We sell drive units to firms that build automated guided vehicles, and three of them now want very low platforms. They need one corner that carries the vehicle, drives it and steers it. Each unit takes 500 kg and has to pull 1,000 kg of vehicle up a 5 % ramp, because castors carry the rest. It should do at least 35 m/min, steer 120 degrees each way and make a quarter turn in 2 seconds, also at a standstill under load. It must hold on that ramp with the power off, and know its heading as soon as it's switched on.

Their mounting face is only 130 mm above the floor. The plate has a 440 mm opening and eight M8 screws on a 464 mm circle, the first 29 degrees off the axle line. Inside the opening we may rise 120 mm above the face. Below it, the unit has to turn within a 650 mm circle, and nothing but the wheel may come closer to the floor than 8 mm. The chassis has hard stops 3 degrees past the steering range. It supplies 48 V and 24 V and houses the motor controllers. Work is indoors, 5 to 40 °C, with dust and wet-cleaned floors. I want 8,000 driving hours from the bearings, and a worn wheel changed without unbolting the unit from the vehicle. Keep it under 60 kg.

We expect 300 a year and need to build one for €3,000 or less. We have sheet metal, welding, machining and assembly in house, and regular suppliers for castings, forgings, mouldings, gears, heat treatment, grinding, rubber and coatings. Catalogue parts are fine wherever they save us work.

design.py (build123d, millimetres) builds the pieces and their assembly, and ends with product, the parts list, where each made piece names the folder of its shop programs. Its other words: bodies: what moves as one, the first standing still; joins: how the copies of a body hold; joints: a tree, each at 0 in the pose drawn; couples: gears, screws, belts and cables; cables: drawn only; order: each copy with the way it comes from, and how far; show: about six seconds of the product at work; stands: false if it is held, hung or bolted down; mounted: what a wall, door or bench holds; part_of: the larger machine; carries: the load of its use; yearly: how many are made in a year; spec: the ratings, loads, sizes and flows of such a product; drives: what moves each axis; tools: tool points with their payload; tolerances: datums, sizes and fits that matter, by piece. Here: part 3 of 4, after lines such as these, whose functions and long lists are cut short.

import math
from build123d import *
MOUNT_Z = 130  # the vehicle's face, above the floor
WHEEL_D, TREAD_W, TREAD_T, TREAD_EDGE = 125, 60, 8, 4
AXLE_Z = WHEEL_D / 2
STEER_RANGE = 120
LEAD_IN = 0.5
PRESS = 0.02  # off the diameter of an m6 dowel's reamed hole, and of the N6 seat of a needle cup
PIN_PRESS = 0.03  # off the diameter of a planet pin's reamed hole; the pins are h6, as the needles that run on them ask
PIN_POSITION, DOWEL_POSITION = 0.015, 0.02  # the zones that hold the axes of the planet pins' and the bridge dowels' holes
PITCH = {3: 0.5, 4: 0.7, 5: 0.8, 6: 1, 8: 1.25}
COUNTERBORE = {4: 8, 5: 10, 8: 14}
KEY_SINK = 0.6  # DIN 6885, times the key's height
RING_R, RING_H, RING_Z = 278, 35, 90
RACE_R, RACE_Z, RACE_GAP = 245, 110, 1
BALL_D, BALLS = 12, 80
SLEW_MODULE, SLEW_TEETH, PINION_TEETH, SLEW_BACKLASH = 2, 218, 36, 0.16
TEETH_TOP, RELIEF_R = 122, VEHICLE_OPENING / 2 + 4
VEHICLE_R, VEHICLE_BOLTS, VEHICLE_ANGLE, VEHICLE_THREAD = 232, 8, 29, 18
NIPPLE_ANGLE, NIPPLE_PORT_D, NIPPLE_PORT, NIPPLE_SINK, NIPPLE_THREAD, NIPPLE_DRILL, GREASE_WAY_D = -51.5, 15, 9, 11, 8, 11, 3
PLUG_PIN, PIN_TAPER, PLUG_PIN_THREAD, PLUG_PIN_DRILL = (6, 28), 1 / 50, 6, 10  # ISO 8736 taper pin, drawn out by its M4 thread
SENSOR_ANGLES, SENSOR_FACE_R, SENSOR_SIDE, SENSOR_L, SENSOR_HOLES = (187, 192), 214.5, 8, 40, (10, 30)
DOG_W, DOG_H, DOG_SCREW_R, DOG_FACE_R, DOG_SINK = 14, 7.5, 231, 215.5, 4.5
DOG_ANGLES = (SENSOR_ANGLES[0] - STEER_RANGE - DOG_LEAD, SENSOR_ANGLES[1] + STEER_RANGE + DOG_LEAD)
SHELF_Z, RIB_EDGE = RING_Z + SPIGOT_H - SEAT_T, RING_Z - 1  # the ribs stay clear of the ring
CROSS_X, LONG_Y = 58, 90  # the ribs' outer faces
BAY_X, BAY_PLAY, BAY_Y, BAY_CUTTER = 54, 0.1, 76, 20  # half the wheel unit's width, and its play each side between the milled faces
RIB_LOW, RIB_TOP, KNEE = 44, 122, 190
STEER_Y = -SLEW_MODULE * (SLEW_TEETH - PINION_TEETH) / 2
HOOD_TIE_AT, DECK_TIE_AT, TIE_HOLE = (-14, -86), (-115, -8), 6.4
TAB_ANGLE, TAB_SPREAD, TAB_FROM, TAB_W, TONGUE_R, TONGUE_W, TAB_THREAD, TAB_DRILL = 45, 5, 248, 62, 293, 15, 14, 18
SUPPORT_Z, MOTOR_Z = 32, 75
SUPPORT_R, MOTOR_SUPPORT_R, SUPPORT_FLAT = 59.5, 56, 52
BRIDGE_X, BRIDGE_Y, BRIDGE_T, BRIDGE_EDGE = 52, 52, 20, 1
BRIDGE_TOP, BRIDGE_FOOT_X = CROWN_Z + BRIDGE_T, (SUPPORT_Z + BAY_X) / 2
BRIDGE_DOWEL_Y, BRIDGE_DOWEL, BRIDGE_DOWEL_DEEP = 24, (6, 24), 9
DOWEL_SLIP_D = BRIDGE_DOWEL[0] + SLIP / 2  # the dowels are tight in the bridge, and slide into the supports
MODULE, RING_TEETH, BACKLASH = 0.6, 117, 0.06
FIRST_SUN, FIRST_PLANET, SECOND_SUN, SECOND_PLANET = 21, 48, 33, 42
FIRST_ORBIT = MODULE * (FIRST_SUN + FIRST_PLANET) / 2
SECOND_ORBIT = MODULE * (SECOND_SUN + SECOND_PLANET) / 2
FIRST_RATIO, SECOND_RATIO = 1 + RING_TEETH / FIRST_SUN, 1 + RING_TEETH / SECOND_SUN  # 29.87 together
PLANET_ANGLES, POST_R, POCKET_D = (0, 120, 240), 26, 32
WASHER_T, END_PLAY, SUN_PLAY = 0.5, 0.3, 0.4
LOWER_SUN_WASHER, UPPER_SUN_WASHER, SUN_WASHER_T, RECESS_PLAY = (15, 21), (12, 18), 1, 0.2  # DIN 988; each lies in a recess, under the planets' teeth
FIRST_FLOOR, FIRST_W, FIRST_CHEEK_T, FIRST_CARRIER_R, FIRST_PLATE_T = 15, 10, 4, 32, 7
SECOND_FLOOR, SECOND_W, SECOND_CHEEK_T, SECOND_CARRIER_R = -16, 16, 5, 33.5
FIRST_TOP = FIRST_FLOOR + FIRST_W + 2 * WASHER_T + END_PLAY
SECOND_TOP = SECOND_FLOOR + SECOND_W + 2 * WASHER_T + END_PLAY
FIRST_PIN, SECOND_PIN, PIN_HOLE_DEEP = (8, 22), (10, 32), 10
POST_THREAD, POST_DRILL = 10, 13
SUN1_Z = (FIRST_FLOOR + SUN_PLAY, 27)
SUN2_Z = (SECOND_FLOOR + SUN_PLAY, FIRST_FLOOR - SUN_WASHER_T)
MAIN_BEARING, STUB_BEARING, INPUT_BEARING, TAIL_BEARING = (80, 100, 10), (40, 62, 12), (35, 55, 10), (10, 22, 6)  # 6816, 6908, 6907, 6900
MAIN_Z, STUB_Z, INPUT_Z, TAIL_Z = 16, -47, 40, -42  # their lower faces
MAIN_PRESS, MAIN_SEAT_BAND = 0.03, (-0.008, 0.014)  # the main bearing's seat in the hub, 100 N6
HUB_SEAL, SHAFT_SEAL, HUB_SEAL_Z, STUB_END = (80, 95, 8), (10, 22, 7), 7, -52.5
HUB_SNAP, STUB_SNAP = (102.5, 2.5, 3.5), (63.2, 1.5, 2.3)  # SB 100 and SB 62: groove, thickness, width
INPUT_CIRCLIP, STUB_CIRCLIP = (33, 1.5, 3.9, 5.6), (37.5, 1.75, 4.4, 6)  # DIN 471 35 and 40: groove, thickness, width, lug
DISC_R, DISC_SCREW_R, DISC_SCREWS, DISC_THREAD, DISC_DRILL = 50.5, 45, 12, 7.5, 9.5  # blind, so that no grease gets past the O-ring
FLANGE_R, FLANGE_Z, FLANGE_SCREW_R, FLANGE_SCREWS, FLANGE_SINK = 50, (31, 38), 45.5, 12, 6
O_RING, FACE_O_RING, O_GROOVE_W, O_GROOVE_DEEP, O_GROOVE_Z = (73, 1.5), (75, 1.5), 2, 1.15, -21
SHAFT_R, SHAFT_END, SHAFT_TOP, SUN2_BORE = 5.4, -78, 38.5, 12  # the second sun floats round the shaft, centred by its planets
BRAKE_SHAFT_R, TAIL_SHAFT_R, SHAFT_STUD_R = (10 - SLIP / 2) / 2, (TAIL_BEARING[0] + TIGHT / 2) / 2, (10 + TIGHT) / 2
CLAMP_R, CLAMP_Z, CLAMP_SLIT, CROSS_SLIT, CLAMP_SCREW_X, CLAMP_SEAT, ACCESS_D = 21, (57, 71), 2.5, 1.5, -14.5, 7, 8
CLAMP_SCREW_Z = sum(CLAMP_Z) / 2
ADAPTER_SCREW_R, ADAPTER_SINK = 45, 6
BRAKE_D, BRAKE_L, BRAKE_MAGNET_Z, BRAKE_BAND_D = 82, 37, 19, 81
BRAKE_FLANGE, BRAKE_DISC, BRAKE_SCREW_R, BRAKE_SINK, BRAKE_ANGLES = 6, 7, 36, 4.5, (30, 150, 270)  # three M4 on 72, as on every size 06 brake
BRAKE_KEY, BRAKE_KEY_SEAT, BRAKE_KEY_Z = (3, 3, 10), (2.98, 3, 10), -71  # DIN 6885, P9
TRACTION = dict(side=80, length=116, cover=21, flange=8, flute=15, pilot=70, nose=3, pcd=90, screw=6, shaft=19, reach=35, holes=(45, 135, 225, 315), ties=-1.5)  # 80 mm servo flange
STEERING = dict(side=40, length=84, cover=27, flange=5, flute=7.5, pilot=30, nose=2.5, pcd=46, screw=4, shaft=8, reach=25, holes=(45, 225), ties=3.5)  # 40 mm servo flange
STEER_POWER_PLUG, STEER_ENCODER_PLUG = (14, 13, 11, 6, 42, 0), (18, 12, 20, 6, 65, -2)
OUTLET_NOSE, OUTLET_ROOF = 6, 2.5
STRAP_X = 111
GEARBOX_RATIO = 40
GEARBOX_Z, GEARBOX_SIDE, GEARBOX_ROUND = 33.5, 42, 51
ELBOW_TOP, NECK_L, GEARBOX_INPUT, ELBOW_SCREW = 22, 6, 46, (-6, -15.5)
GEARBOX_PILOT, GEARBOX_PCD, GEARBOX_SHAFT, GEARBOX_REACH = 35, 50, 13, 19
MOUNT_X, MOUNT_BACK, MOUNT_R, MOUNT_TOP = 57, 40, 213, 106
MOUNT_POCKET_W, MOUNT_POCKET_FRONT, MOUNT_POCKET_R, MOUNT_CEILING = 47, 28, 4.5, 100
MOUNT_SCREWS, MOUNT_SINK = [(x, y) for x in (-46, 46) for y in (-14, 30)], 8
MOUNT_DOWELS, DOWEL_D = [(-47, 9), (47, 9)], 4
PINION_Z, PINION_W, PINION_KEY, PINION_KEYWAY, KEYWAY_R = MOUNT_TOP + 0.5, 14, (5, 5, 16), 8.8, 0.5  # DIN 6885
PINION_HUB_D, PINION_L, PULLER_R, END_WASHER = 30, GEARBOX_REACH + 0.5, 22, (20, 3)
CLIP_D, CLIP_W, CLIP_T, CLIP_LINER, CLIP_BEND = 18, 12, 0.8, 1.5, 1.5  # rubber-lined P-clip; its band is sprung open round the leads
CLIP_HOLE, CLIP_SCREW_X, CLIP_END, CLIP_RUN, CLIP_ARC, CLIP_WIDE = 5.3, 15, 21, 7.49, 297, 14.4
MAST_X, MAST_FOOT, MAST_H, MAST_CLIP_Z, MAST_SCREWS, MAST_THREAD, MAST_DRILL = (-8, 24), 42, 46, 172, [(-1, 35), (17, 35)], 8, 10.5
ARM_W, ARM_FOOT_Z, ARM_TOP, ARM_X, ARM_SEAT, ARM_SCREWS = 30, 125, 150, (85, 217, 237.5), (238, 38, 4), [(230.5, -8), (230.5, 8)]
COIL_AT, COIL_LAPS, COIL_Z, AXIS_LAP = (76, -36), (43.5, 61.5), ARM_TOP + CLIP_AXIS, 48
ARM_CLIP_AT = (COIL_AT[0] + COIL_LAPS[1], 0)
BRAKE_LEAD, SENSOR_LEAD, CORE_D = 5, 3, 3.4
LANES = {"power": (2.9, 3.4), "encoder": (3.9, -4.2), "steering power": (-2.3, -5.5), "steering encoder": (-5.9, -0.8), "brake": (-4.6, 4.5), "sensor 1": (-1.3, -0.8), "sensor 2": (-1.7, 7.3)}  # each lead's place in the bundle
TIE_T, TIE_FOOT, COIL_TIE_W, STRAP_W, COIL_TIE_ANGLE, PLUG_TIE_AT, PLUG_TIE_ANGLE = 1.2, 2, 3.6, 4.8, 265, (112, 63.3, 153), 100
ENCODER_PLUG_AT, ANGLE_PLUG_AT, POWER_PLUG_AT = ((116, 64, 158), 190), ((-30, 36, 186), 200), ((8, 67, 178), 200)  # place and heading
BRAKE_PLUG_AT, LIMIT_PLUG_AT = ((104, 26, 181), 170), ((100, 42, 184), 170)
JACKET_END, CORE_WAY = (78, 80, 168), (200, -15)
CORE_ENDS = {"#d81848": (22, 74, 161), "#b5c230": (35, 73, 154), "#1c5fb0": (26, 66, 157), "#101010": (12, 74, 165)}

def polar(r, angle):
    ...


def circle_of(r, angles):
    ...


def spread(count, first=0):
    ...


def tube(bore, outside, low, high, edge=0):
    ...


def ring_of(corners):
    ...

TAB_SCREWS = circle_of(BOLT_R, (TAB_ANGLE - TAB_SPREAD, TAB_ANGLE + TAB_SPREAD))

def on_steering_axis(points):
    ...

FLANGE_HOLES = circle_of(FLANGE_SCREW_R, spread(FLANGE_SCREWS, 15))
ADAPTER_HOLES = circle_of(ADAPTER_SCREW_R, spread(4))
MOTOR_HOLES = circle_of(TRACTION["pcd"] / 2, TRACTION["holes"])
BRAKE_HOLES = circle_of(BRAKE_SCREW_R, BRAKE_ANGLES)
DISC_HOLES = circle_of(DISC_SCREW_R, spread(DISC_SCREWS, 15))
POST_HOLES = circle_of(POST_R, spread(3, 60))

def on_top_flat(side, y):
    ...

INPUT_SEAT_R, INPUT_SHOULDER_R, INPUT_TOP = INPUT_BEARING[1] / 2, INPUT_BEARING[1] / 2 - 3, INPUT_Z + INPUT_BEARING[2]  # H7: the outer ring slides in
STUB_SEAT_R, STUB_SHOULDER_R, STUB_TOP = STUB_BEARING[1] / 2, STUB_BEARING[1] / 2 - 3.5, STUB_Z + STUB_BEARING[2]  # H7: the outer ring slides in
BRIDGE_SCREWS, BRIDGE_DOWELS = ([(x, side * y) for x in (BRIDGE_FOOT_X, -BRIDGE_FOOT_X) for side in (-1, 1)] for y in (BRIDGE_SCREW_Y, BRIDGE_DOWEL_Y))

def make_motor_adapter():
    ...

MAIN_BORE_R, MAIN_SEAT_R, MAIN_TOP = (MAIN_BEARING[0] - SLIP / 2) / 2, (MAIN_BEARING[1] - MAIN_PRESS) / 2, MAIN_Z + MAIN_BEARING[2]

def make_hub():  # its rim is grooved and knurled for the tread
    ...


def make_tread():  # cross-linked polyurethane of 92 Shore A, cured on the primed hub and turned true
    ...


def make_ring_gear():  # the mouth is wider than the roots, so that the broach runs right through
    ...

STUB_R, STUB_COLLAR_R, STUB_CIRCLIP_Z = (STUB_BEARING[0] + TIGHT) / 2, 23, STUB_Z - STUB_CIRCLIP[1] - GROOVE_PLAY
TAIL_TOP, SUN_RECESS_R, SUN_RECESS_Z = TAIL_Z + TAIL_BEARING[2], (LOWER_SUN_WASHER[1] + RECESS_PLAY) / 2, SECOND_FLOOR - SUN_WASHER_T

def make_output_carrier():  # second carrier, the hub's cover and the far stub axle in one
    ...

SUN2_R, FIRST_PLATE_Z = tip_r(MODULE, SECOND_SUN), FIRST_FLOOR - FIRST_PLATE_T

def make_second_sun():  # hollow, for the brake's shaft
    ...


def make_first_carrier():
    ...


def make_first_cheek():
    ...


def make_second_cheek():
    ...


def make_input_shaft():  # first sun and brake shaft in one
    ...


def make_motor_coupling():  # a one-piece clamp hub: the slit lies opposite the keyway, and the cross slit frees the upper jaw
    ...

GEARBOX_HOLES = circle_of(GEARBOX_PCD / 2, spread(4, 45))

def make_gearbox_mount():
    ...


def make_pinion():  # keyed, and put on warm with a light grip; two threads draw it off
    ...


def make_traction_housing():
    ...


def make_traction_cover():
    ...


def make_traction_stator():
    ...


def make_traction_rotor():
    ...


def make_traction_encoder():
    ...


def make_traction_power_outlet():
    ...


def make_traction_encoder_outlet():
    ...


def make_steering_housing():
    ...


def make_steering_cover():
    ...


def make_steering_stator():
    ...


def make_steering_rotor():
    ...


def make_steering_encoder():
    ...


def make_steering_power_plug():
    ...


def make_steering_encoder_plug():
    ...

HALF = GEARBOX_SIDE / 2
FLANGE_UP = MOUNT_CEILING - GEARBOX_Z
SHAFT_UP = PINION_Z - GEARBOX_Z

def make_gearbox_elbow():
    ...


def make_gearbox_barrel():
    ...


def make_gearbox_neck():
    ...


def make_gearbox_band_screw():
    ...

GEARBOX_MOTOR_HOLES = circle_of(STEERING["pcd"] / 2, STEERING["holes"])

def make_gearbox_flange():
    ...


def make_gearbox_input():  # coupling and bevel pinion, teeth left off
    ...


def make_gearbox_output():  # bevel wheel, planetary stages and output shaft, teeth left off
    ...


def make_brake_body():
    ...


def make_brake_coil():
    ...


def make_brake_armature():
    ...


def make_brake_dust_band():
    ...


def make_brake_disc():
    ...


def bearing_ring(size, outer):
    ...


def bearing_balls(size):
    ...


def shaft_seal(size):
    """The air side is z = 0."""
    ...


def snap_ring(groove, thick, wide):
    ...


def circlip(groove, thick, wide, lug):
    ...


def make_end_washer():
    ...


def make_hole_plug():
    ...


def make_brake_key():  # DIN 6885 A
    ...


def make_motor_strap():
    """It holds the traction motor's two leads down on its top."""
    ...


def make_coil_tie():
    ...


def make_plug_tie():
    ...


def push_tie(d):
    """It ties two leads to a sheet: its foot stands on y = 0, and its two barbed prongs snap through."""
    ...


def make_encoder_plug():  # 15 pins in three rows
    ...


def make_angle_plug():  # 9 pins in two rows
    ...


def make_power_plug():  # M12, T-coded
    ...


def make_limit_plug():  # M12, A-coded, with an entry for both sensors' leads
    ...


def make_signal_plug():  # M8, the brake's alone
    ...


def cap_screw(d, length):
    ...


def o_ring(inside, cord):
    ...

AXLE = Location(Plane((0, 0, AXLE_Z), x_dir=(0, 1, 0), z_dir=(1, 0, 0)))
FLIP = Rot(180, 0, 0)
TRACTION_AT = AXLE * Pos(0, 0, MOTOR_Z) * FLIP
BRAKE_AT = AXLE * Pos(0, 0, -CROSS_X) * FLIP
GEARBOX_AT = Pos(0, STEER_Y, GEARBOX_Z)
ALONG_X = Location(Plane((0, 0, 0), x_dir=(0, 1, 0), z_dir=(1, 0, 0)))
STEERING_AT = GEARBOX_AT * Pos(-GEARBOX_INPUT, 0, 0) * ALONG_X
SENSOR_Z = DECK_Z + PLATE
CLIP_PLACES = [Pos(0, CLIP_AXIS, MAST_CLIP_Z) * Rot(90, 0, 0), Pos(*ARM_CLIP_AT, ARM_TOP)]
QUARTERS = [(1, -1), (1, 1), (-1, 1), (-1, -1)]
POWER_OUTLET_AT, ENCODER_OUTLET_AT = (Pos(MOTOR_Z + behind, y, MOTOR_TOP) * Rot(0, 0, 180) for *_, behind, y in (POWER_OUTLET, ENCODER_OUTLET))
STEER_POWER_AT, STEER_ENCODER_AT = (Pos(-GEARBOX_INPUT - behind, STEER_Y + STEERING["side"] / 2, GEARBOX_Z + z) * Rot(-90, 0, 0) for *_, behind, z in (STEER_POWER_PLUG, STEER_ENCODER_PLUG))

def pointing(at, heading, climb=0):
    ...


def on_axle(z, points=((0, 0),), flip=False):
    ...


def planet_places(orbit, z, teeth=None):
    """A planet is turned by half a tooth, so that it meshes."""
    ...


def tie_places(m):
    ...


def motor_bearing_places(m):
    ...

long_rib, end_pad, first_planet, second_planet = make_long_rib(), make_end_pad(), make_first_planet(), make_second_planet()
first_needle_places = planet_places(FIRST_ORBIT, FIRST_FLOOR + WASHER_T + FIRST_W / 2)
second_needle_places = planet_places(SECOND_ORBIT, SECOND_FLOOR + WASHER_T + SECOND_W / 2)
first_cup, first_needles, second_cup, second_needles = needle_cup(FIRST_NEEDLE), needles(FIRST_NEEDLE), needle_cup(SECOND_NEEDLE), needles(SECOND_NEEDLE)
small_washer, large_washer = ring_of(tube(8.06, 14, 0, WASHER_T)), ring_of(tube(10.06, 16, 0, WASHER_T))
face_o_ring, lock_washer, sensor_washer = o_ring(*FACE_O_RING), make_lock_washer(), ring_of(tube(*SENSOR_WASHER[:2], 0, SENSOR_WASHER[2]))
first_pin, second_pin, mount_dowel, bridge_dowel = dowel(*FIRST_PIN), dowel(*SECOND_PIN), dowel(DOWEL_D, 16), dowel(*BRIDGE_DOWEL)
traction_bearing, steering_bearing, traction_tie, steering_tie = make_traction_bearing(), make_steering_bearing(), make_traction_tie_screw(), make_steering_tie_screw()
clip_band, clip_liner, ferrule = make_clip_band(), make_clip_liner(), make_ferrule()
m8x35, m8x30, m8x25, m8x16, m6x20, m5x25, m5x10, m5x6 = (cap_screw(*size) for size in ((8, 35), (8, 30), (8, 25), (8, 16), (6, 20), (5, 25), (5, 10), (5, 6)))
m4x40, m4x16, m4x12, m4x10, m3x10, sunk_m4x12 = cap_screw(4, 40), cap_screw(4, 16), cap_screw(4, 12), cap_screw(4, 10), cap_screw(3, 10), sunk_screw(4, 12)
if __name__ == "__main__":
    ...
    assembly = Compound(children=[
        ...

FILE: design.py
        *[place * clip_band for place in CLIP_PLACES],  # Clip band
        *[place * clip_liner for place in CLIP_PLACES],  # Clip liner
        *[place * Pos(CLIP_SCREW_X, 0, 2 * CLIP_T + 0.2) * m5x6 for place in CLIP_PLACES],  # Clip screw
        AXLE * make_motor_adapter(),  # Motor adapter-1
        *[place * m5x25 for place in on_axle(MOTOR_Z - ADAPTER_SINK, ADAPTER_HOLES)],  # Adapter screw
        AXLE * Pos(CLAMP_SCREW_X, SUPPORT_FLAT, CLAMP_SCREW_Z) * Rot(-90, 0, 0) * make_hole_plug(),  # Access plug-1
        AXLE * make_ring_gear(),  # Ring gear-1
        *[place * m4x16 for place in on_axle(BAY_X - FLANGE_SINK, FLANGE_HOLES)],  # Ring gear screw
        AXLE * make_hub(),  # Hub-1
        AXLE * make_tread(),  # Tread-1
        AXLE * Pos(0, 0, MAIN_Z) * bearing_ring(MAIN_BEARING, True),  # Main bearing outer ring-1
        AXLE * Pos(0, 0, MAIN_Z) * bearing_balls(MAIN_BEARING),  # Main bearing balls-1
        AXLE * Pos(0, 0, MAIN_Z) * bearing_ring(MAIN_BEARING, False),  # Main bearing inner ring-1
        AXLE * Pos(0, 0, MAIN_TOP) * snap_ring(*HUB_SNAP),  # Snap ring-1
        AXLE * Pos(0, 0, HUB_SEAL_Z + HUB_SEAL[2]) * FLIP * shaft_seal(HUB_SEAL),  # Hub seal-1
        AXLE * make_output_carrier(),  # Output carrier-1
        *[place * sunk_m4x12 for place in on_axle(-TREAD_W / 2, DISC_HOLES, True)],  # Carrier screw
        AXLE * Pos(0, 0, O_GROOVE_Z) * o_ring(*O_RING),  # O-ring-1
        *[AXLE * Pos(0, 0, z) * face_o_ring for z in (FLANGE_Z[1] + O_GROOVE_DEEP / 2, BAY_X - O_GROOVE_DEEP / 2, MOTOR_Z - O_GROOVE_DEEP / 2)],  # Face O-ring
        AXLE * Pos(0, 0, STUB_END + LEAD_IN) * shaft_seal(SHAFT_SEAL),  # Shaft seal-1
        AXLE * Pos(0, 0, SECOND_TOP) * make_second_cheek(),  # Second cheek-1
        *[place * second_planet for place in planet_places(SECOND_ORBIT, SECOND_FLOOR + WASHER_T, SECOND_PLANET)],  # Second planet
        *[place * second_cup for place in second_needle_places],  # Second needle cup
        *[place * second_needles for place in second_needle_places],  # Second needles
        *[place * second_pin for place in planet_places(SECOND_ORBIT, SECOND_FLOOR - PIN_HOLE_DEEP)],  # Second pin
        *[place * large_washer for place in planet_places(SECOND_ORBIT, SECOND_FLOOR) + planet_places(SECOND_ORBIT, SECOND_TOP - WASHER_T - END_PLAY / 2)],  # Large thrust washer
        AXLE * Pos(0, 0, SUN_RECESS_Z) * ring_of(tube(*LOWER_SUN_WASHER, 0, SUN_WASHER_T)),  # Sun washer-1
        AXLE * make_second_sun(),  # Second sun-1
        AXLE * make_first_carrier(),  # First carrier-1
        AXLE * Pos(0, 0, SUN2_Z[1]) * ring_of(tube(*UPPER_SUN_WASHER, 0, SUN_WASHER_T)),  # Carrier washer-1
        AXLE * Pos(0, 0, FIRST_TOP) * make_first_cheek(),  # First cheek-1
        *[place * first_planet for place in planet_places(FIRST_ORBIT, FIRST_FLOOR + WASHER_T, FIRST_PLANET)],  # First planet
        *[place * first_cup for place in first_needle_places],  # First needle cup
        *[place * first_needles for place in first_needle_places],  # First needles
        *[place * first_pin for place in planet_places(FIRST_ORBIT, FIRST_PLATE_Z)],  # First pin
        *[place * small_washer for place in planet_places(FIRST_ORBIT, FIRST_FLOOR) + planet_places(FIRST_ORBIT, FIRST_TOP - WASHER_T - END_PLAY / 2)],  # Small thrust washer
        *[place * sunk_m4x12 for place in on_axle(SECOND_TOP + SECOND_CHEEK_T, POST_HOLES) + on_axle(FIRST_TOP + FIRST_CHEEK_T, POST_HOLES)],  # Cheek screw
        AXLE * make_input_shaft(),  # Input shaft-1
        AXLE * make_motor_coupling(),  # Motor coupling-1
        AXLE * Pos(0, 0, INPUT_Z) * FLIP * circlip(*INPUT_CIRCLIP),  # Circlip-1
        AXLE * Pos(CLAMP_SCREW_X, CLAMP_SEAT, CLAMP_SCREW_Z) * Rot(-90, 0, 0) * cap_screw(5, 16),  # Clamp screw-1
        AXLE * Pos(BRAKE_SHAFT_R - KEY_SINK * BRAKE_KEY[1], 0, BRAKE_KEY_Z) * Rot(0, 90, 0) * make_brake_key(),  # Brake key-1
        AXLE * Pos(0, 0, INPUT_Z) * bearing_ring(INPUT_BEARING, True),  # Input bearing outer ring-1
        AXLE * Pos(0, 0, INPUT_Z) * bearing_balls(INPUT_BEARING),  # Input bearing balls-1
        AXLE * Pos(0, 0, INPUT_Z) * bearing_ring(INPUT_BEARING, False),  # Input bearing inner ring-1
        AXLE * Pos(0, 0, STUB_Z) * bearing_ring(STUB_BEARING, True),  # Stub bearing outer ring-1
        AXLE * Pos(0, 0, STUB_Z) * bearing_balls(STUB_BEARING),  # Stub bearing balls-1
        AXLE * Pos(0, 0, STUB_Z) * bearing_ring(STUB_BEARING, False),  # Stub bearing inner ring-1
        AXLE * Pos(0, 0, STUB_Z) * FLIP * snap_ring(*STUB_SNAP),  # Stub snap ring-1
        AXLE * Pos(0, 0, STUB_Z) * FLIP * circlip(*STUB_CIRCLIP),  # Stub circlip-1
        AXLE * Pos(0, 0, TAIL_Z) * bearing_ring(TAIL_BEARING, True),  # Tail bearing outer ring-1
        AXLE * Pos(0, 0, TAIL_Z) * bearing_balls(TAIL_BEARING),  # Tail bearing balls-1
        AXLE * Pos(0, 0, TAIL_Z) * bearing_ring(TAIL_BEARING, False),  # Tail bearing inner ring-1
        BRAKE_AT * make_brake_body(),  # Brake body-1
        BRAKE_AT * make_brake_coil(),  # Brake coil-1
        BRAKE_AT * make_brake_armature(),  # Brake armature-1
        BRAKE_AT * make_brake_dust_band(),  # Brake dust band-1
        BRAKE_AT * make_brake_disc(),  # Brake disc-1
        *[place * m4x40 for place in on_axle(BRAKE_SINK - BRAKE_L - CROSS_X, BRAKE_HOLES, True)],  # Brake screw
        TRACTION_AT * make_traction_housing(),  # Traction housing-1
        TRACTION_AT * make_traction_cover(),  # Traction cover-1
        TRACTION_AT * make_traction_stator(),  # Traction stator-1
        TRACTION_AT * make_traction_rotor(),  # Traction rotor-1
        TRACTION_AT * make_traction_encoder(),  # Traction encoder-1
        *[TRACTION_AT * place * traction_bearing for place in motor_bearing_places(TRACTION)],  # Traction bearing
        *[TRACTION_AT * place * traction_tie for place in tie_places(TRACTION)],  # Traction tie screw
        POWER_OUTLET_AT * make_traction_power_outlet(),  # Traction power outlet-1
        ENCODER_OUTLET_AT * make_traction_encoder_outlet(),  # Traction encoder outlet-1
        *[place * m6x20 for place in on_axle(MOTOR_Z + TRACTION["flange"], MOTOR_HOLES)],  # Traction motor screw
        AXLE * Pos(0, 0, STRAP_X) * make_motor_strap(),  # Motor strap-1
        Pos(0, STEER_Y, 0) * make_gearbox_mount(),  # Gearbox mount-1
        *[Pos(x, y, MOUNT_TOP - MOUNT_SINK) * m4x12 for x, y in on_steering_axis(MOUNT_SCREWS)],  # Mount screw
        *[Pos(x, y, SHELF_Z) * mount_dowel for x, y in on_steering_axis(MOUNT_DOWELS)],  # Mount dowel
        GEARBOX_AT * make_gearbox_elbow(),  # Gearbox elbow-1
        GEARBOX_AT * make_gearbox_barrel(),  # Gearbox barrel-1
        GEARBOX_AT * make_gearbox_neck(),  # Gearbox neck-1
        GEARBOX_AT * Pos(-HALF - NECK_L, -HALF - 3.5, -13) * Rot(0, -90, 0) * make_gearbox_band_screw(),  # Gearbox band screw-1
        GEARBOX_AT * Pos(ELBOW_SCREW[0], 0, ELBOW_SCREW[1]) * Rot(0, 90, 0) * make_gearbox_band_screw(),  # Gearbox elbow screw-1
        GEARBOX_AT * make_gearbox_flange(),  # Gearbox flange-1
        GEARBOX_AT * ALONG_X * make_gearbox_input(),  # Gearbox input-1
        GEARBOX_AT * make_gearbox_output(),  # Gearbox output-1

        *[Pos(x, y, MOUNT_TOP) * sunk_m4x12 for x, y in on_steering_axis(GEARBOX_HOLES)],  # Gearbox screw
        Pos(0, STEER_Y, PINION_Z) * make_pinion(),  # Pinion-1
        Pos(0, STEER_Y, PINION_Z + PINION_L) * make_end_washer(),  # Pinion washer-1
        Pos(0, STEER_Y, PINION_Z + PINION_L + END_WASHER[1]) * sunk_m4x12,  # Pinion screw-1
        STEERING_AT * make_steering_housing(),  # Steering housing-1
        STEERING_AT * make_steering_cover(),  # Steering cover-1
        STEERING_AT * make_steering_stator(),  # Steering stator-1
        STEERING_AT * make_steering_rotor(),  # Steering rotor-1
        STEERING_AT * make_steering_encoder(),  # Steering encoder-1
        *[STEERING_AT * place * steering_bearing for place in motor_bearing_places(STEERING)],  # Steering bearing
        *[STEERING_AT * place * steering_tie for place in tie_places(STEERING)],  # Steering tie screw
        STEER_POWER_AT * make_steering_power_plug(),  # Steering power plug-1
        STEER_ENCODER_AT * make_steering_encoder_plug(),  # Steering encoder plug-1
        *[STEERING_AT * Pos(x, y, -STEERING["flange"]) * FLIP * m4x12 for x, y in GEARBOX_MOTOR_HOLES],  # Steering motor screw
        Pos(*ENCODER_PLUG_AT[0]) * Rot(0, 0, ENCODER_PLUG_AT[1]) * make_encoder_plug(),  # Encoder plug-1
        Pos(*ANGLE_PLUG_AT[0]) * Rot(0, 0, ANGLE_PLUG_AT[1]) * make_angle_plug(),  # Angle plug-1
        pointing(*POWER_PLUG_AT) * make_power_plug(),  # Power plug-1
        pointing(*BRAKE_PLUG_AT) * make_signal_plug(),  # Signal plug-1
        pointing(*LIMIT_PLUG_AT) * make_limit_plug(),  # Limit plug-1
        *[pointing(at, *CORE_WAY) * ferrule for at in CORE_ENDS.values()],  # Ferrule
        Pos(*COIL_AT, COIL_Z) * Rot(0, 0, COIL_TIE_ANGLE) * Rot(90, 0, 0) * make_coil_tie(),  # Coil tie-1
        Pos(*PLUG_TIE_AT) * Rot(0, 0, PLUG_TIE_ANGLE) * Rot(90, 0, 0) * make_plug_tie(),  # Plug tie-1
        Pos(*HOOD_TIE_AT, RIB_TOP) * Rot(90, 0, 0) * push_tie(STEER_POWER_PLUG[3]),  # Hood tie-1
        Pos(*DECK_TIE_AT, SENSOR_Z) * ALONG_X * push_tie(SENSOR_LEAD),  # Deck tie-1
    ])


# ==== The product ====


def copies(name, count, first=1):
    return [f"{name}-{k}" for k in range(first, first + count)]


def one(*names):
    return [f"{name}-1" for name in names]


def made(name, material, finish, **more):
    return {name: {"folder": name.lower().replace(" ", "_"), "material": material, "finish": finish, **more}}


def bought(name, sold_as, material, finish, grams, **more):
    return {name: {"bought": sold_as, "material": material, "finish": finish, "grams": grams, **more}}


def standard(name, size, finish="blackened steel"):
    return {name: {"bought": size, "finish": finish}}


def thread(d, start, end, male=False):
    return {"male": male, "d": d, "pitch": PITCH[d], "from": list(start), "to": list(end)}


def bearing(name, number, size, grams):
    sold_as = f"deep groove ball bearing {number}-2RS C3, {size[0]} x {size[1]} x {size[2]}"
    parts = (("outer ring", 0.46), ("inner ring", 0.39), ("balls", 0.15))
    return {f"{name} bearing {part}": {"bought": sold_as, "material": "bearing steel 100Cr6", "finish": "ground steel", "grams": round(share * grams, 1)} for part, share in parts}


def bearing_parts(name):
    return [f"{name} bearing {part}-1" for part in ("outer ring", "balls", "inner ring")]


ALLOY, CASE, C45, S355 = "alloy steel 42CrMo4", "case-hardening steel 16MnCr5", "steel C45", "structural steel S355"
FRAME_PAINT, RING_FINISH, BRIGHT, MOTOR_BLACK = "#111e23 paint", "#17242a paint", "nickel", "#15191d paint"
SLEWING_RING = "four-point ball slewing ring 556 x 432 x 40, internal gear m2 z218, centring bore 492, sealed"
TRACTION_MOTOR = "brushless servo motor 80 mm, 48 V 750 W, 2.39 N m, 3000 rpm, with encoder"
STEERING_MOTOR = "brushless servo motor 40 mm, 24 V 100 W, 0.32 N m, 3000 rpm, with batteryless multi-turn absolute encoder"
GEARBOX = "right-angle planetary gearbox 42 mm, 40:1, 14 N m, 28 N m peak, shaft 13 x 19"
BRAKE = "spring-applied brake 4 N m, 24 V 20 W, bore 10, 82 x 37"
CLIP, WELD = "P-clip 18 mm, band 12 wide, rubber-lined steel, M5", "MAG filler wire G3Si1, laid as a"
FIRST_NEEDLES, SECOND_NEEDLES = "drawn cup needle bearing HK0808, 8 x 12 x 8", "drawn cup needle bearing HK1012, 10 x 14 x 12"

INNER_RING_THREADS = [thread(d, (x, y, z), (x, y, z - deep)) for d, z, deep, places in ((8, MOUNT_Z, VEHICLE_THREAD, circle_of(VEHICLE_R, spread(VEHICLE_BOLTS, VEHICLE_ANGLE))),
                                                                                       (4, TEETH_TOP, POST_THREAD, circle_of(DOG_SCREW_R, DOG_ANGLES)), (4, ARM_FOOT_Z, POST_THREAD, ARM_SCREWS)) for x, y in places]
OUTER_RING_THREADS = [thread(8, (x, y, RING_Z), (x, y, RING_Z + TAB_THREAD)) for x, y in TAB_SCREWS]
OUTER_RING_THREADS += [thread(6, *[(*polar(RING_R - NIPPLE_SINK - deep, NIPPLE_ANGLE), RACE_Z) for deep in (0, NIPPLE_THREAD)])]

# The socket screws are class 12.9, the countersunk ones 10.9; every thread is set with medium thread locker.
PIECES = {
    **made("Limit dog", S355, "zinc steel"), **made("Bridge", S355, "blackened steel"), **made("Cable mast", S355, FRAME_PAINT), **made("Cable arm", S355, FRAME_PAINT),
    **made("Motor cross rib", S355, FRAME_PAINT), **made("Brake cross rib", S355, FRAME_PAINT), **made("Long rib", S355, FRAME_PAINT), **made("End pad", S355, FRAME_PAINT),
    **made("Steering shelf", S355, FRAME_PAINT), **made("Encoder shelf", S355, FRAME_PAINT), **made("Hood", S355, FRAME_PAINT),
    **made("Deck", S355, FRAME_PAINT), **made("Motor deck", S355, FRAME_PAINT), **made("Stop tab", S355, FRAME_PAINT),
    **made("Motor support", C45, BRIGHT), **made("Brake support", C45, BRIGHT), **made("Motor adapter", C45, BRIGHT),
    **made("Ring gear", ALLOY, "steel"), **made("Hub", C45, "phosphated steel"), **made("Tread", "rubber PU", "#08161b rubber"),
    **made("Output carrier", ALLOY, "blackened steel"), **made("Second cheek", S355, "steel"), **made("Second planet", CASE, "steel"),
    **made("Second sun", CASE, "steel"), **made("First carrier", ALLOY, "steel"), **made("First cheek", S355, "steel"), **made("First planet", CASE, "steel"), **made("Input shaft", CASE, "steel"),
    **made("Motor coupling", ALLOY, "steel"), **made("Gearbox mount", "aluminium 6061-T6", "aluminium"), **made("Pinion", CASE, "steel"),
    **standard("O-ring", "ORING 73x1.5", "black rubber"), **standard("Face O-ring", "ORING 75x1.5", "black rubber"), **standard("Support screw", "ISO4762 M8x30"), **standard("Bridge screw", "ISO4762 M8x25"),
    **standard("Mast screw", "ISO4762 M5x10"), **standard("Clip screw", "ISO4762 M5x6"), **standard("Arm screw", "ISO10642 M4x12"),
    **standard("Ring bolt", "ISO4762 M8x35"), **standard("Ring nut", "ISO4032 M8", "zinc steel"), **standard("Tab screw", "ISO4762 M8x16"), **standard("Dog screw", "ISO4762 M4x10"),
    **standard("Sensor screw", "ISO4762 M3x10"), **standard("Sensor washer", "ISO7089 M3", "zinc steel"), **standard("Adapter screw", "ISO4762 M5x25"), **standard("Ring gear screw", "ISO4762 M4x16"),
    **standard("Carrier screw", "ISO10642 M4x12"), **standard("Cheek screw", "ISO10642 M4x12"), **standard("Clamp screw", "ISO4762 M5x16"), **standard("Brake screw", "ISO4762 M4x40"),
    **standard("Traction motor screw", "ISO4762 M6x20"), **standard("Mount screw", "ISO4762 M4x12"), **standard("Gearbox screw", "ISO10642 M4x12"), **standard("Pinion screw", "ISO10642 M4x12"),
    **standard("Steering motor screw", "ISO4762 M4x12"),
    **bought("Inner ring", SLEWING_RING, ALLOY, RING_FINISH, 9000, threads=INNER_RING_THREADS), **bought("Outer ring", SLEWING_RING, ALLOY, RING_FINISH, 13600, threads=OUTER_RING_THREADS),
    **bought("Ball", SLEWING_RING, "bearing steel 100Cr6", "ground steel", 7.1), **bought("Ball spacer", SLEWING_RING, "acetal (POM)", "#f0ecc8 plastic", 0.9), **bought("Filling plug", SLEWING_RING, ALLOY, RING_FINISH, 40),
    **bought("Plug pin", SLEWING_RING, "steel", "ground steel", 6, threads=[thread(4, (0, 0, 0), (0, 0, -PLUG_PIN_THREAD))]),
    **bought("Lower seal", SLEWING_RING, "rubber NBR", "black rubber", 32), **bought("Upper seal", SLEWING_RING, "rubber NBR", "black rubber", 32),
    **bought("Corner weld", f"{WELD} 5 mm fillet, 74 long", S355, FRAME_PAINT, 9), **bought("Shelf weld", f"{WELD} 4 mm fillet, 132 long", S355, FRAME_PAINT, 10), **bought("Pad weld", f"{WELD} 4 mm fillet, 54 long", S355, FRAME_PAINT, 4),
    **bought("Grease nipple", "grease nipple M6, DIN 71412 A, straight", "brass", "brass", 3.1, threads=[thread(6, (0, 0, -5.5), (0, 0, 0), True)]),
    **bought("Bridge dowel", "hardened dowel pin 6 m6 x 24, steel, ISO 8734", "hardened steel, 60 HRC", "ground steel", 5.3),
    **bought("Mount dowel", "hardened dowel pin 4 m6 x 16, steel, ISO 8734", "hardened steel, 60 HRC", "ground steel", 1.6),
    **bought("First pin", "hardened dowel pin 8 h6 x 22, steel, ground to Ra 0.2", "hardened steel, 60 HRC", "ground steel", 8.7),
    **bought("Second pin", "hardened dowel pin 10 h6 x 32, steel, ground to Ra 0.2", "hardened steel, 60 HRC", "ground steel", 19.7),
    **bought("Clip band", CLIP, "zinc steel", "zinc steel", 7.3, flexible=True), **bought("Clip liner", CLIP, "rubber", "black rubber", 1.9, flexible=True),
    **bought("Lock washer", "spring lock washer M8, DIN 7980, square section, 8.1 x 12.7 x 2", "spring steel", "blackened steel", 1.2),
    **bought("Pinion washer", "countersunk shaft end washer M4, 20 x 3", "steel", "blackened steel", 6.5),
    **bought("Small thrust washer", "shim ring 8 x 14 x 0.5, steel, DIN 988", "steel strip, cold rolled", "steel", 0.4),
    **bought("Large thrust washer", "shim ring 10 x 16 x 0.5, steel, DIN 988", "steel strip, cold rolled", "steel", 0.5),
    **bought("Sun washer", "shim ring 15 x 21 x 1, steel, DIN 988", "steel strip, cold rolled", "steel", 1.3),
    **bought("Carrier washer", "shim ring 12 x 18 x 1, steel, DIN 988", "steel strip, cold rolled", "steel", 1.1),
    **bought("Stub snap ring", "bore snap ring SB 62, groove 63.2", "spring steel", "blackened spring steel", 5, flexible=True),
    **bought("Stub circlip", "shaft circlip DIN 471 40 x 1.75, groove 37.5 x 1.85", "spring steel", "blackened spring steel", 6, flexible=True),
    **bought("Snap ring", "bore snap ring SB 100, groove 102.5", "spring steel", "blackened spring steel", 21, flexible=True),
    **bought("Circlip", "shaft circlip DIN 471 35 x 1.5, groove 33 x 1.6", "spring steel", "blackened spring steel", 4, flexible=True),
    **bought("Brake key", "parallel key DIN6885 A 3 x 3 x 10, steel C45", C45, "bright steel", 0.7),
    **bought("Hub seal", "rotary shaft seal 80 x 95 x 8, type A, nbr", "rubber NBR", "black rubber", 26), **bought("Shaft seal", "rotary shaft seal 10 x 22 x 7, type A, nbr", "rubber NBR", "black rubber", 4.6),
    **bought("Access plug", "push-in rubber plug for an 8 mm hole", "rubber NBR", "black rubber", 0.4), **bought("Grommet", "rubber grommet for a 20 mm hole, 20 x 13.6, 4 mm panel", "rubber", "black rubber", 2.5, flexible=True),
    **bought("Shelf grommet", "rubber grommet for a 20 mm hole, 20 x 13.6, 6 mm panel", "rubber", "black rubber", 2.9, flexible=True),
    **bought("First needle cup", FIRST_NEEDLES, "case-hardened sheet steel", "bright steel", 1.5), **bought("First needles", FIRST_NEEDLES, "bearing steel 100Cr6", "bright steel", 1.2),
    **bought("Second needle cup", SECOND_NEEDLES, "case-hardened sheet steel", "bright steel", 2.6), **bought("Second needles", SECOND_NEEDLES, "bearing steel 100Cr6", "bright steel", 2.2),
    **bearing("Main", 6816, MAIN_BEARING, 152), **bearing("Stub", 6908, STUB_BEARING, 112), **bearing("Input", 6907, INPUT_BEARING, 74), **bearing("Tail", 6900, TAIL_BEARING, 10),
    **bought("Brake body", BRAKE, "steel", BRIGHT, 700), **bought("Brake coil", BRAKE, "copper", "copper", 130), **bought("Brake armature", BRAKE, "steel", "steel", 190),
    **bought("Brake dust band", BRAKE, "rubber", "#30383a rubber", 6), **bought("Brake disc", BRAKE, "steel hub, aluminium disc with linings", "black linings", 60),
    **bought("Traction housing", TRACTION_MOTOR, "aluminium", MOTOR_BLACK, 620), **bought("Traction cover", TRACTION_MOTOR, "aluminium", MOTOR_BLACK, 170),
    **bought("Traction stator", TRACTION_MOTOR, "laminations and copper", "copper", 1230), **bought("Traction rotor", TRACTION_MOTOR, "steel and magnets", "steel", 690),
    **bought("Traction bearing", TRACTION_MOTOR, "bearing steel", "ground steel", 45), **bought("Traction encoder", TRACTION_MOTOR, "FR4", "green plastic", 15),
    **bought("Traction tie screw", TRACTION_MOTOR, "steel", "zinc steel", 0.7), **bought("Traction power outlet", TRACTION_MOTOR, "PA6", "black plastic", 15), **bought("Traction encoder outlet", TRACTION_MOTOR, "PA6", "black plastic", 8),
    **bought("Steering housing", STEERING_MOTOR, "aluminium", "#3a4248 paint", 100), **bought("Steering cover", STEERING_MOTOR, "aluminium", "#3a4248 paint", 50),
    **bought("Steering stator", STEERING_MOTOR, "laminations and copper", "copper", 220), **bought("Steering rotor", STEERING_MOTOR, "steel and magnets", "steel", 100),
    **bought("Steering bearing", STEERING_MOTOR, "bearing steel", "ground steel", 7), **bought("Steering encoder", STEERING_MOTOR, "FR4", "green plastic", 4),
    **bought("Steering tie screw", STEERING_MOTOR, "steel", "zinc steel", 0.15), **bought("Steering power plug", STEERING_MOTOR, "PA6", "black plastic", 5), **bought("Steering encoder plug", STEERING_MOTOR, "PA6", "black plastic", 7),
    **bought("Gearbox elbow", GEARBOX, "aluminium", "aluminium", 190), **bought("Gearbox neck", GEARBOX, "steel", "blackened steel", 60), **bought("Gearbox band screw", GEARBOX, "steel", "zinc steel", 1),
    **bought("Gearbox elbow screw", GEARBOX, "steel", "blackened steel", 1),
    **bought("Gearbox barrel", GEARBOX, "steel", "#8a8280 steel", 330, threads=[thread(4, (x, y, FLANGE_UP), (x, y, FLANGE_UP - 8)) for x, y in GEARBOX_HOLES]),
    **bought("Gearbox flange", GEARBOX, "aluminium", "aluminium", 70, threads=[thread(4, (-GEARBOX_INPUT, y, z), (10 - GEARBOX_INPUT, y, z)) for y, z in GEARBOX_MOTOR_HOLES]),
    **bought("Gearbox input", GEARBOX, "hardened steel", "steel", 40),
    **bought("Gearbox output", GEARBOX, "hardened steel", "steel", 210, threads=[thread(4, (0, 0, SHAFT_UP + GEARBOX_REACH), (0, 0, SHAFT_UP + GEARBOX_REACH - 13))]),
    **bought("Limit sensor", "inductive proximity sensor 8 x 8 x 40, 24 V PNP, 2 mm", "brass", "nickel", 18, threads=[thread(3, (-back, 0, 0), (-back, 0, SENSOR_SIDE)) for back in SENSOR_HOLES]),
    **bought("Motor strap", "black nylon cable tie, 4.8 wide, 370 long", "pa66", "black plastic", 2.3), **bought("Coil tie", "black nylon cable tie, 3.6 wide, 140 long", "pa66", "black plastic", 0.7),
    **bought("Plug tie", "black nylon cable tie, 3.6 wide, 140 long", "pa66", "black plastic", 0.6), **bought("Hood tie", "black nylon cable tie with arrowhead foot for a 6.4 mm hole, 4.8 wide, 160 long", "pa66", "black plastic", 0.8),
    **bought("Deck tie", "black nylon cable tie with arrowhead foot for a 6.4 mm hole, 4.8 wide, 160 long", "pa66", "black plastic", 0.7),
    **bought("Angle plug", "D-sub plug, 9 pins, with hood", "ABS", "#aebdd8 plastic", 21), **bought("Limit plug", "M12 A-coded plug, 5 pins, 60 V 4 A, for two leads", "PA6", "black plastic", 16),
    **bought("Encoder plug", "high-density D-sub plug, 15 pins, with hood", "ABS", "#aebdd8 plastic", 22), **bought("Ferrule", "insulated bootlace ferrule, 2.5 mm2", "tinned copper and PP", "white plastic", 0.4),
    **bought("Power plug", "moulded M12 T-coded plug, 4 pins, 63 V 12 A", "PA6", "black plastic", 14), **bought("Signal plug", "moulded M8 plug, 3 pins, 60 V 3 A", "PA6", "black plastic", 5),
}

BEADS = copies("Corner weld", 4) + copies("Shelf weld", 4) + copies("Pad weld", 4)
FRAME = one("Motor cross rib", "Brake cross rib", "Steering shelf", "Encoder shelf", "Deck", "Motor deck") + copies("Hood", 2) + copies("Long rib", 4) + copies("End pad", 2) + BEADS
STEERED_RING = one("Outer ring", "Lower seal", "Filling plug", "Plug pin") + copies("Ball", BALLS) + copies("Ball spacer", BALLS)
PLUGS = one("Encoder plug", "Angle plug", "Power plug", "Signal plug", "Limit plug") + copies("Ferrule", 4)
TRACTION_CASE = one("Traction housing", "Traction cover", "Traction stator", "Traction encoder", "Traction power outlet", "Traction encoder outlet") + copies("Traction bearing", 2) + copies("Traction tie screw", 12)
STEERING_CASE = one("Steering housing", "Steering cover", "Steering stator", "Steering encoder", "Steering power plug", "Steering encoder plug") + copies("Steering bearing", 2) + copies("Steering tie screw", 8)
GEARBOX_CASE = one("Gearbox elbow", "Gearbox barrel", "Gearbox neck", "Gearbox band screw", "Gearbox elbow screw", "Gearbox flange")
BRAKE_CASE = one("Brake body", "Brake coil", "Brake armature", "Brake dust band")
PLANETS = [(stage, k) for stage in ("First", "Second") for k in (1, 2, 3)]

BODIES = {
    "vehicle ring": one("Inner ring", "Upper seal", "Cable arm", "Coil tie", "Plug tie") + ["Clip band-2", "Clip liner-2", "Clip screw-2"] + PLUGS + copies("Limit dog", 2) + copies("Dog screw", 2) + copies("Arm screw", 2),
    "steered frame": FRAME + STEERED_RING + TRACTION_CASE + STEERING_CASE + GEARBOX_CASE + BRAKE_CASE
    + one("Grease nipple", "Stop tab", "Motor support", "Brake support", "Bridge", "Motor adapter", "Access plug", "Ring gear", "Motor strap", "Gearbox mount", "Hood tie", "Deck tie", "Grommet", "Shelf grommet")
    + one("Cable mast", "Clip band", "Clip liner", "Clip screw", "Stub snap ring", "Input bearing outer ring", "Stub bearing outer ring", "Main bearing inner ring")
    + [copy for name, count in (("Ring bolt", 8), ("Ring nut", 8), ("Lock washer", 10), ("Tab screw", 2), ("Limit sensor", 2), ("Sensor washer", 4), ("Sensor screw", 4), ("Support screw", 8), ("Adapter screw", 4), ("Ring gear screw", FLANGE_SCREWS), ("Brake screw", 3),
                                ("Traction motor screw", 4), ("Mount screw", 4), ("Mount dowel", 2), ("Gearbox screw", 4), ("Steering motor screw", 2), ("Face O-ring", 3), ("Bridge screw", 4), ("Bridge dowel", 4), ("Mast screw", 2)) for copy in copies(name, count)],
    "wheel": one("Hub", "Tread", "Snap ring", "Hub seal", "Output carrier", "O-ring", "Shaft seal", "Second cheek", "Sun washer", "Stub bearing inner ring", "Stub circlip", "Main bearing outer ring", "Main bearing balls")
    + one("Stub bearing balls", "Tail bearing outer ring") + copies("Carrier screw", DISC_SCREWS) + copies("Second pin", 3) + copies("Large thrust washer", 6) + copies("Cheek screw", 3),
    "first carrier": one("First carrier", "First cheek", "Second sun", "Carrier washer") + copies("First pin", 3) + copies("Small thrust washer", 6) + copies("Cheek screw", 3, 4),
    "traction rotor": one("Traction rotor", "Motor coupling", "Input shaft", "Circlip", "Clamp screw", "Brake key", "Brake disc", "Input bearing inner ring", "Input bearing balls", "Tail bearing inner ring", "Tail bearing balls"),
    "pinion": one("Pinion", "Pinion washer", "Pinion screw", "Gearbox output"),
    "steering rotor": one("Steering rotor", "Gearbox input"),
    **{f"{stage.lower()} planet {k}": [f"{stage} planet-{k}", f"{stage} needle cup-{k}", f"{stage} needles-{k}"] for stage, k in PLANETS},
}

# The frame is MAG welded; the fillets stop short of the nuts. Those on hoods and decks aren't drawn
CROSS_RIBS, SHELVES, PADS = ({1: plus, -1: minus} for plus, minus in (one("Motor cross rib", "Brake cross rib"), one("Encoder shelf", "Steering shelf"), copies("End pad", 2)))
WELDS = [(rib, hood) for rib in CROSS_RIBS.values() for hood in copies("Hood", 2)] + [("Hood-1", SHELVES[-1]), ("Hood-2", SHELVES[1])]
for k, (x, y) in enumerate(QUARTERS, 1):
    for bead, pair in (("Corner", (f"Long rib-{k}", CROSS_RIBS[x])), ("Shelf", (CROSS_RIBS[x], SHELVES[y])), ("Pad", (f"Long rib-{k}", PADS[x]))):
        WELDS += [pair, (f"{bead} weld-{k}", pair[0])]
WELDS += [("Deck-1", plate) for plate in ("Brake cross rib-1", "Long rib-3", "Long rib-4")] + [("Motor deck-1", rib) for rib in copies("Long rib", 2)]
PRESSES = [("Hub seal-1", "Hub-1"), ("Shaft seal-1", "Output carrier-1"), ("Access plug-1", "Motor adapter-1"), ("Brake key-1", "Input shaft-1"), ("Main bearing outer ring-1", "Hub-1"),
           ("Input bearing inner ring-1", "Motor coupling-1"), ("Stub bearing inner ring-1", "Output carrier-1"), ("Tail bearing inner ring-1", "Input shaft-1"),
           ("Input shaft-1", "Motor coupling-1"), ("Second sun-1", "First carrier-1"), ("Pinion-1", "Gearbox output-1"), ("Plug pin-1", "Outer ring-1"), ("Plug pin-1", "Filling plug-1")]
PRESSES += [(pin, "Gearbox mount-1") for pin in copies("Mount dowel", 2)] + [(pin, "Bridge-1") for pin in copies("Bridge dowel", 4)]
PRESSES += [(f"{stage} needle cup-{k}", f"{stage} planet-{k}") for stage, k in PLANETS] + [(f"{stage} pin-{k}", f"{stage} cheek-1") for stage, k in PLANETS]
PRESSES += [(f"{stage} pin-{k}", "First carrier-1" if stage == "First" else "Output carrier-1") for stage, k in PLANETS]
JOINS = [[*pair, "weld"] for pair in WELDS] + [[*pair, "press"] for pair in PRESSES]
JOINS += [["Tread-1", "Hub-1", "overmould"], ["Motor coupling-1", "Traction rotor-1", "clamp"], ["Motor strap-1", "Traction housing-1", "tie"], ["Plug tie-1", "Encoder plug-1", "tie"], ["Hood tie-1", "Hood-1", "snap"], ["Deck tie-1", "Deck-1", "snap"]]

PX, MX, PY, MY, PZ, MZ = [1, 0, 0], [-1, 0, 0], [0, 1, 0], [0, -1, 0], [0, 0, 1], [0, 0, -1]


def hinge(name, on, moves, at, axis, **more):
    return {"name": name, "type": "hinge", "on": on, "moves": moves, "at": list(at), "axis": axis, **more}


def planet_hinge(stage, k):
    orbit, x, on = (FIRST_ORBIT, FIRST_FLOOR + FIRST_W / 2, "first carrier") if stage == "First" else (SECOND_ORBIT, SECOND_FLOOR + SECOND_W / 2, "wheel")
    y, z = polar(orbit, PLANET_ANGLES[k - 1])
    return hinge(f"{stage.lower()} planet {k}", on, f"{stage.lower()} planet {k}", (x, y, AXLE_Z + z), PX)


JOINTS = [
    hinge("steer", "vehicle ring", "steered frame", (0, 0, RACE_Z), PZ, range=[-STEER_RANGE, STEER_RANGE]),
    hinge("drive", "steered frame", "wheel", (0, 0, AXLE_Z), PX),
    hinge("first carrier", "steered frame", "first carrier", (0, 0, AXLE_Z), PX),
    hinge("traction rotor", "steered frame", "traction rotor", (INPUT_TOP, 0, AXLE_Z), PX),
    hinge("pinion", "steered frame", "pinion", (0, STEER_Y, MOUNT_CEILING), PZ),
    hinge("steering rotor", "steered frame", "steering rotor", (-GEARBOX_INPUT, STEER_Y, GEARBOX_Z), PX),
    *[planet_hinge(stage, k) for stage, k in PLANETS],
]

COUPLES = [
    {"follows": "pinion", "drive": "steer", "ratio": -SLEW_TEETH / PINION_TEETH, "between": ["Pinion-1", "Inner ring-1"]},
    {"follows": "steering rotor", "drive": "pinion", "ratio": GEARBOX_RATIO, "between": ["Gearbox input-1", "Gearbox output-1"], "unit": True},
    *[{"follows": f"second planet {k}", "drive": "drive", "ratio": -RING_TEETH / SECOND_PLANET, "between": [f"Second planet-{k}", "Ring gear-1"], "planet": True} for k in (1, 2, 3)],
    {"follows": "first carrier", "drive": "drive", "ratio": SECOND_RATIO, "between": ["Second sun-1", "Second planet-1"], "planet": True},
    *[{"follows": f"first planet {k}", "drive": "first carrier", "ratio": -RING_TEETH / FIRST_PLANET, "between": [f"First planet-{k}", "Ring gear-1"], "planet": True} for k in (1, 2, 3)],
    {"follows": "traction rotor", "drive": "first carrier", "ratio": FIRST_RATIO, "between": ["Input shaft-1", "First planet-1"], "planet": True},
]


def pin_pattern(seat, d, holes, zone):
    """Holes that share their pins with another piece: they are placed from the face that it seats on, and from two of their own."""
    return {"general": "ISO 2768-mK", "datums": [list(seat), *[[x + d / 2, y, z] for x, y, z in holes[:2]]],
            "features": [{"at": list(at), "d": d, "size": "H7", "position": zone, "ra": 0.8} for at in holes]}


def planet_pin_pattern(seat_z, pin, orbit, z):
    return pin_pattern((*polar(POST_R - COUNTERBORE[4] / 2, 180), seat_z), pin[0] - PIN_PRESS, [(x, y, z) for x, y in circle_of(orbit, PLANET_ANGLES)], PIN_POSITION)


def support_pin_pattern(side):
    holes = [(x, y - BRIDGE_DOWEL_DEEP / 2, z) for x, y, z in on_top_flat(side, BRIDGE_DOWEL_Y)]
    return pin_pattern((0, SUPPORT_FLAT, side * BRIDGE_FOOT_X), DOWEL_SLIP_D, holes, DOWEL_POSITION)


# Each pattern is drilled, circled true and reamed in one set-up, so that any cheek goes on any carrier, and any bridge on any pair of supports.
TOLERANCES = {
    "First carrier": planet_pin_pattern(FIRST_TOP, FIRST_PIN, FIRST_ORBIT, FIRST_FLOOR - FIRST_PLATE_T / 2),
    "First cheek": planet_pin_pattern(0, FIRST_PIN, FIRST_ORBIT, FIRST_CHEEK_T / 2),
    "Output carrier": planet_pin_pattern(SECOND_TOP, SECOND_PIN, SECOND_ORBIT, SECOND_FLOOR - LEAD_IN),
    "Second cheek": planet_pin_pattern(0, SECOND_PIN, SECOND_ORBIT, SECOND_CHEEK_T / 2),
    "Bridge": pin_pattern((BRIDGE_FOOT_X, 0, 0), BRIDGE_DOWEL[0] - PRESS, [(x, y, BRIDGE_T / 2) for x, y in BRIDGE_DOWELS], DOWEL_POSITION),
    "Motor support": support_pin_pattern(1),
    "Brake support": support_pin_pattern(-1),
}
# The input shaft's seat in the coupling is ground to a close band, so that the press fit grips at both limits.
TOLERANCES["Input shaft"] = {"general": "ISO 2768-mK", "features": [{"at": [0, 0, (SUN1_Z[1] + SHAFT_TOP) / 2], "d": 2 * SHAFT_STUD_R, "size": "js5", "ra": 0.4}]}
# The bearing rings that turn under their load grip their seats at both limits: the inner rings of tail and stub bearing, and the main bearing's outer ring.
TOLERANCES["Input shaft"]["features"].append({"at": [0, 0, (TAIL_Z + TAIL_TOP) / 2], "d": 2 * TAIL_SHAFT_R, "size": "js5", "ra": 0.4})
TOLERANCES["Output carrier"]["features"].append({"at": [0, 0, (STUB_Z + STUB_TOP) / 2], "d": 2 * STUB_R, "size": "js6", "ra": 0.8})
TOLERANCES["Hub"] = {"general": "ISO 2768-mK", "features": [{"at": [0, 0, (MAIN_Z + MAIN_TOP) / 2], "d": 2 * MAIN_SEAT_R, "size": list(MAIN_SEAT_BAND), "ra": 0.8}]}


def put(names, way=None, travel=40, **more):
    step = {"put": [names] if isinstance(names, str) else list(names), **more}
    return step if way is None else {**step, "from": way, "travel": travel}


def group(name, *steps):
    return {"group": name, "steps": list(steps)}


def outward(angle):
    return [*polar(1, angle), 0]


def carrier_steps(stage, washer, screws):
    """A carrier lies on the bench: its pins go in first and locate washers and planets; the cheek closes it."""
    wheels = [step for k in (1, 2, 3) for step in (group(f"{stage.lower()} planet {k}", put(f"{stage} planet-{k}"), put([f"{stage} needle cup-{k}", f"{stage} needles-{k}"], PX, 20)), put(f"@{stage.lower()} planet {k}", PX, 30))]
    return [put(copies(f"{stage} pin", 3), PX), put(copies(washer, 3), PX, 30), *wheels, put(copies(washer, 3, 4), PX, 10), put(f"{stage} cheek-1", PX, 10), put(screws, PX, 20)]


# The welded frame is milled on one fixture: the ring's seat and spigot and the mount's seat from above, the bay's faces and crowns from below.
# The reducer is packed with grease before it is closed. The shaft seal is pressed in flush with its lead-in.
# The clamp is tightened before the motor's flange screws, so that the motor settles on its shaft within the pilot's play.
# The ribs spring in by their 0.1 of play as the support screws are drawn up. The pinion goes on at 150 C.
# The wheel unit drops out whole after eight screws and the mast; only then does the traction motor come off. A worn tread is exchanged with its hub.
# Brake, steering motor and sensors come off in place. The nipple takes a slim coupler, 14 across at most.
ORDER = [
    put("Motor cross rib-1"), put(copies("Hood", 2), MX), put("Brake cross rib-1", MX), put(one("Steering shelf", "Encoder shelf"), PZ, 50),
    put(copies("Long rib", 2), PX), put(copies("Long rib", 2, 3), MX), put(copies("End pad", 2), PZ), put(one("Deck", "Motor deck"), PZ), put(BEADS, in_place="poured"),
    group("slewing ring",
          put(STEERED_RING + one("Inner ring", "Upper seal")), put("Grease nipple-1", outward(NIPPLE_ANGLE)), put(copies("Limit dog", 2), PZ), put(copies("Dog screw", 2), PZ)),
    put("@slewing ring", PZ, 60), put(copies("Ring bolt", 8), PZ, 50), put(copies("Ring nut", 8), MZ),
    put("Stop tab-1", MZ), put(copies("Lock washer", 2, 9), MZ), put(copies("Tab screw", 2), MZ),
    group("wheel unit",
          put("Hub-1"), put("Tread-1", in_place="poured"), put("Hub seal-1", PX), put(bearing_parts("Main"), PX), put("Snap ring-1", PX),
          group("output stage", put("Output carrier-1"), put("O-ring-1", PX), put("Sun washer-1", PX), *carrier_steps("Second", "Large thrust washer", copies("Cheek screw", 3))),
          put("@output stage", MX, 60), put(copies("Carrier screw", DISC_SCREWS), MX), put("Ring gear-1", PX, 70),
          group("first stage", put("Second sun-1"), put("First carrier-1", PX), put("Carrier washer-1", PX), *carrier_steps("First", "Small thrust washer", copies("Cheek screw", 3, 4))),
          put("@first stage", PX, 70),
          group("motor side", put("Motor support-1"), put("Face O-ring-1", MX)), put("@motor side", PX), put(copies("Ring gear screw", FLANGE_SCREWS), PX),
          group("first sun", put("Motor coupling-1"), put("Clamp screw-1", PZ), put(bearing_parts("Input"), MX), put("Circlip-1", MX), put("Input shaft-1", MX)),
          put("@first sun", PX, 140), put("Face O-ring-2", PX), put("Motor adapter-1", PX), put(copies("Adapter screw", 4), PX),
          put("Brake support-1", MX, 60), put(bearing_parts("Stub"), MX, 60), put(one("Stub snap ring", "Stub circlip"), MX, 50),
          put("Bridge-1", PZ), put(copies("Bridge dowel", 4), PZ), put(copies("Bridge screw", 4), PZ),
          put(bearing_parts("Tail"), MX, 50), put("Shaft seal-1", MX), put("Brake key-1", PY), put(BRAKE_CASE + ["Brake disc-1"], MX), put(copies("Brake screw", 3), MX, 50),
          put("Face O-ring-3", PX), put(TRACTION_CASE + ["Traction rotor-1"], PX), put(copies("Traction motor screw", 4), PX, 130), put("Access plug-1", PZ)),
    put("@wheel unit", MZ, 110), put(copies("Lock washer", 4), PX), put(copies("Support screw", 4), PX), put(copies("Lock washer", 4, 5), MX), put(copies("Support screw", 4, 5), MX),
    put(one("Grommet", "Shelf grommet"), PZ), put("Gearbox mount-1", PZ, 50), put(copies("Mount dowel", 2), PZ), put(copies("Mount screw", 4), PZ),
    group("steering drive", put(GEARBOX_CASE + one("Gearbox input", "Gearbox output")), put(STEERING_CASE + ["Steering rotor-1"], MX), put(copies("Steering motor screw", 2), MX, 100)),
    put("@steering drive", MZ, 110), put(copies("Gearbox screw", 4), PZ), put("Pinion-1", PZ), put("Pinion washer-1", PZ), put("Pinion screw-1", PZ),
    put(copies("Limit sensor", 2), PZ), put(copies("Sensor washer", 4), MZ, 90), put(copies("Sensor screw", 4), MZ, 90),
    put(one("Cable mast", "Cable arm"), PZ), put(copies("Mast screw", 2) + copies("Arm screw", 2), PZ),
    put(["Clip band-1", "Clip liner-1"], MY), put("Clip screw-1", MY, 30), put(["Clip band-2", "Clip liner-2"], PZ), put("Clip screw-2", PZ),
    put(PLUGS, PZ), put("Motor strap-1", in_place="tied"), put(one("Hood tie", "Deck tie"), PZ, 20), put(one("Coil tie", "Plug tie"), in_place="tied"),
]


def via(x, y, z, heading, climb=0, body="steered frame"):
    """A point on a lead's way, with its direction."""
    flat, up = polar(1, climb)
    return [body, [x, y, z], [*polar(flat, heading), up]]


def fixed(x, y, z, heading, climb=0):
    return via(x, y, z, heading, climb, "vehicle ring")


def leaving(place, outlet):
    _, length, high, cable, _, _ = outlet
    x, y, z = (place * Pos(length / 2 + OUTLET_NOSE, 0, high - cable / 2 - OUTLET_ROOF)).position
    return via(x, y, z, 180 * (x > 0))


def lap(centre, r, angles):
    return [(centre[0] + polar(r, a)[0], centre[1] + polar(r, a)[1], COIL_Z, a + 90, 0, 180) for a in angles]


# The bundle's middle line, with heading, climb and roll: through the mast's clip, over, and round to the arm's clip
RISE = [(0, 0, MAST_CLIP_Z + side * CLIP_WIDE / 2, 270, 90, 0) for side in (-1, 1)]
LOOP = [(1, -11, 205, 280, 45, 30), (8, -35, 213, 295, -5, 70), (25, -59, 196, 315, -38, 110), (48, -75, 171, 338, -32, 150)]
LOOP += lap(COIL_AT, COIL_LAPS[0], (270, 315, 360, 405)) + [(70, 26, COIL_Z, 152, 0, 180)] + lap((0, 0), AXIS_LAP, (80, 120, 160, 200, 240))
LOOP += lap(COIL_AT, COIL_LAPS[1], (240, 270, 315, 360)) + [(*ARM_CLIP_AT, COIL_Z, 90, 0, 180), (ARM_CLIP_AT[0], CLIP_WIDE, COIL_Z, 90, 0, 180)]


def lead(name, d, before, after):
    """From its motor, brake or sensor to the axis, in its lane through the bundle, and on to its plug."""
    def in_lane(point, x, y, z, heading, climb, roll):
        return point(*(Pos(x, y, z) * Rot(0, 0, heading) * Rot(0, -climb, 0) * Rot(roll, 0, 0) * Pos(0, *LANES[name])).position, heading, climb)
    return {"d": d, "finish": "black rubber", "through": before + [in_lane(via, *at) for at in RISE] + [in_lane(fixed, *at) for at in LOOP] + after}


def on_bridge(name, d, heading):
    """Where a lead leaves the bridge's top to rise into its lane."""
    back = polar(MAST_CLIP_Z - CLIP_WIDE / 2 - BRIDGE_TOP - d / 2, heading)
    return via(LANES[name][0] - back[0], LANES[name][1] - back[1], BRIDGE_TOP + d / 2 + 0.3, heading)
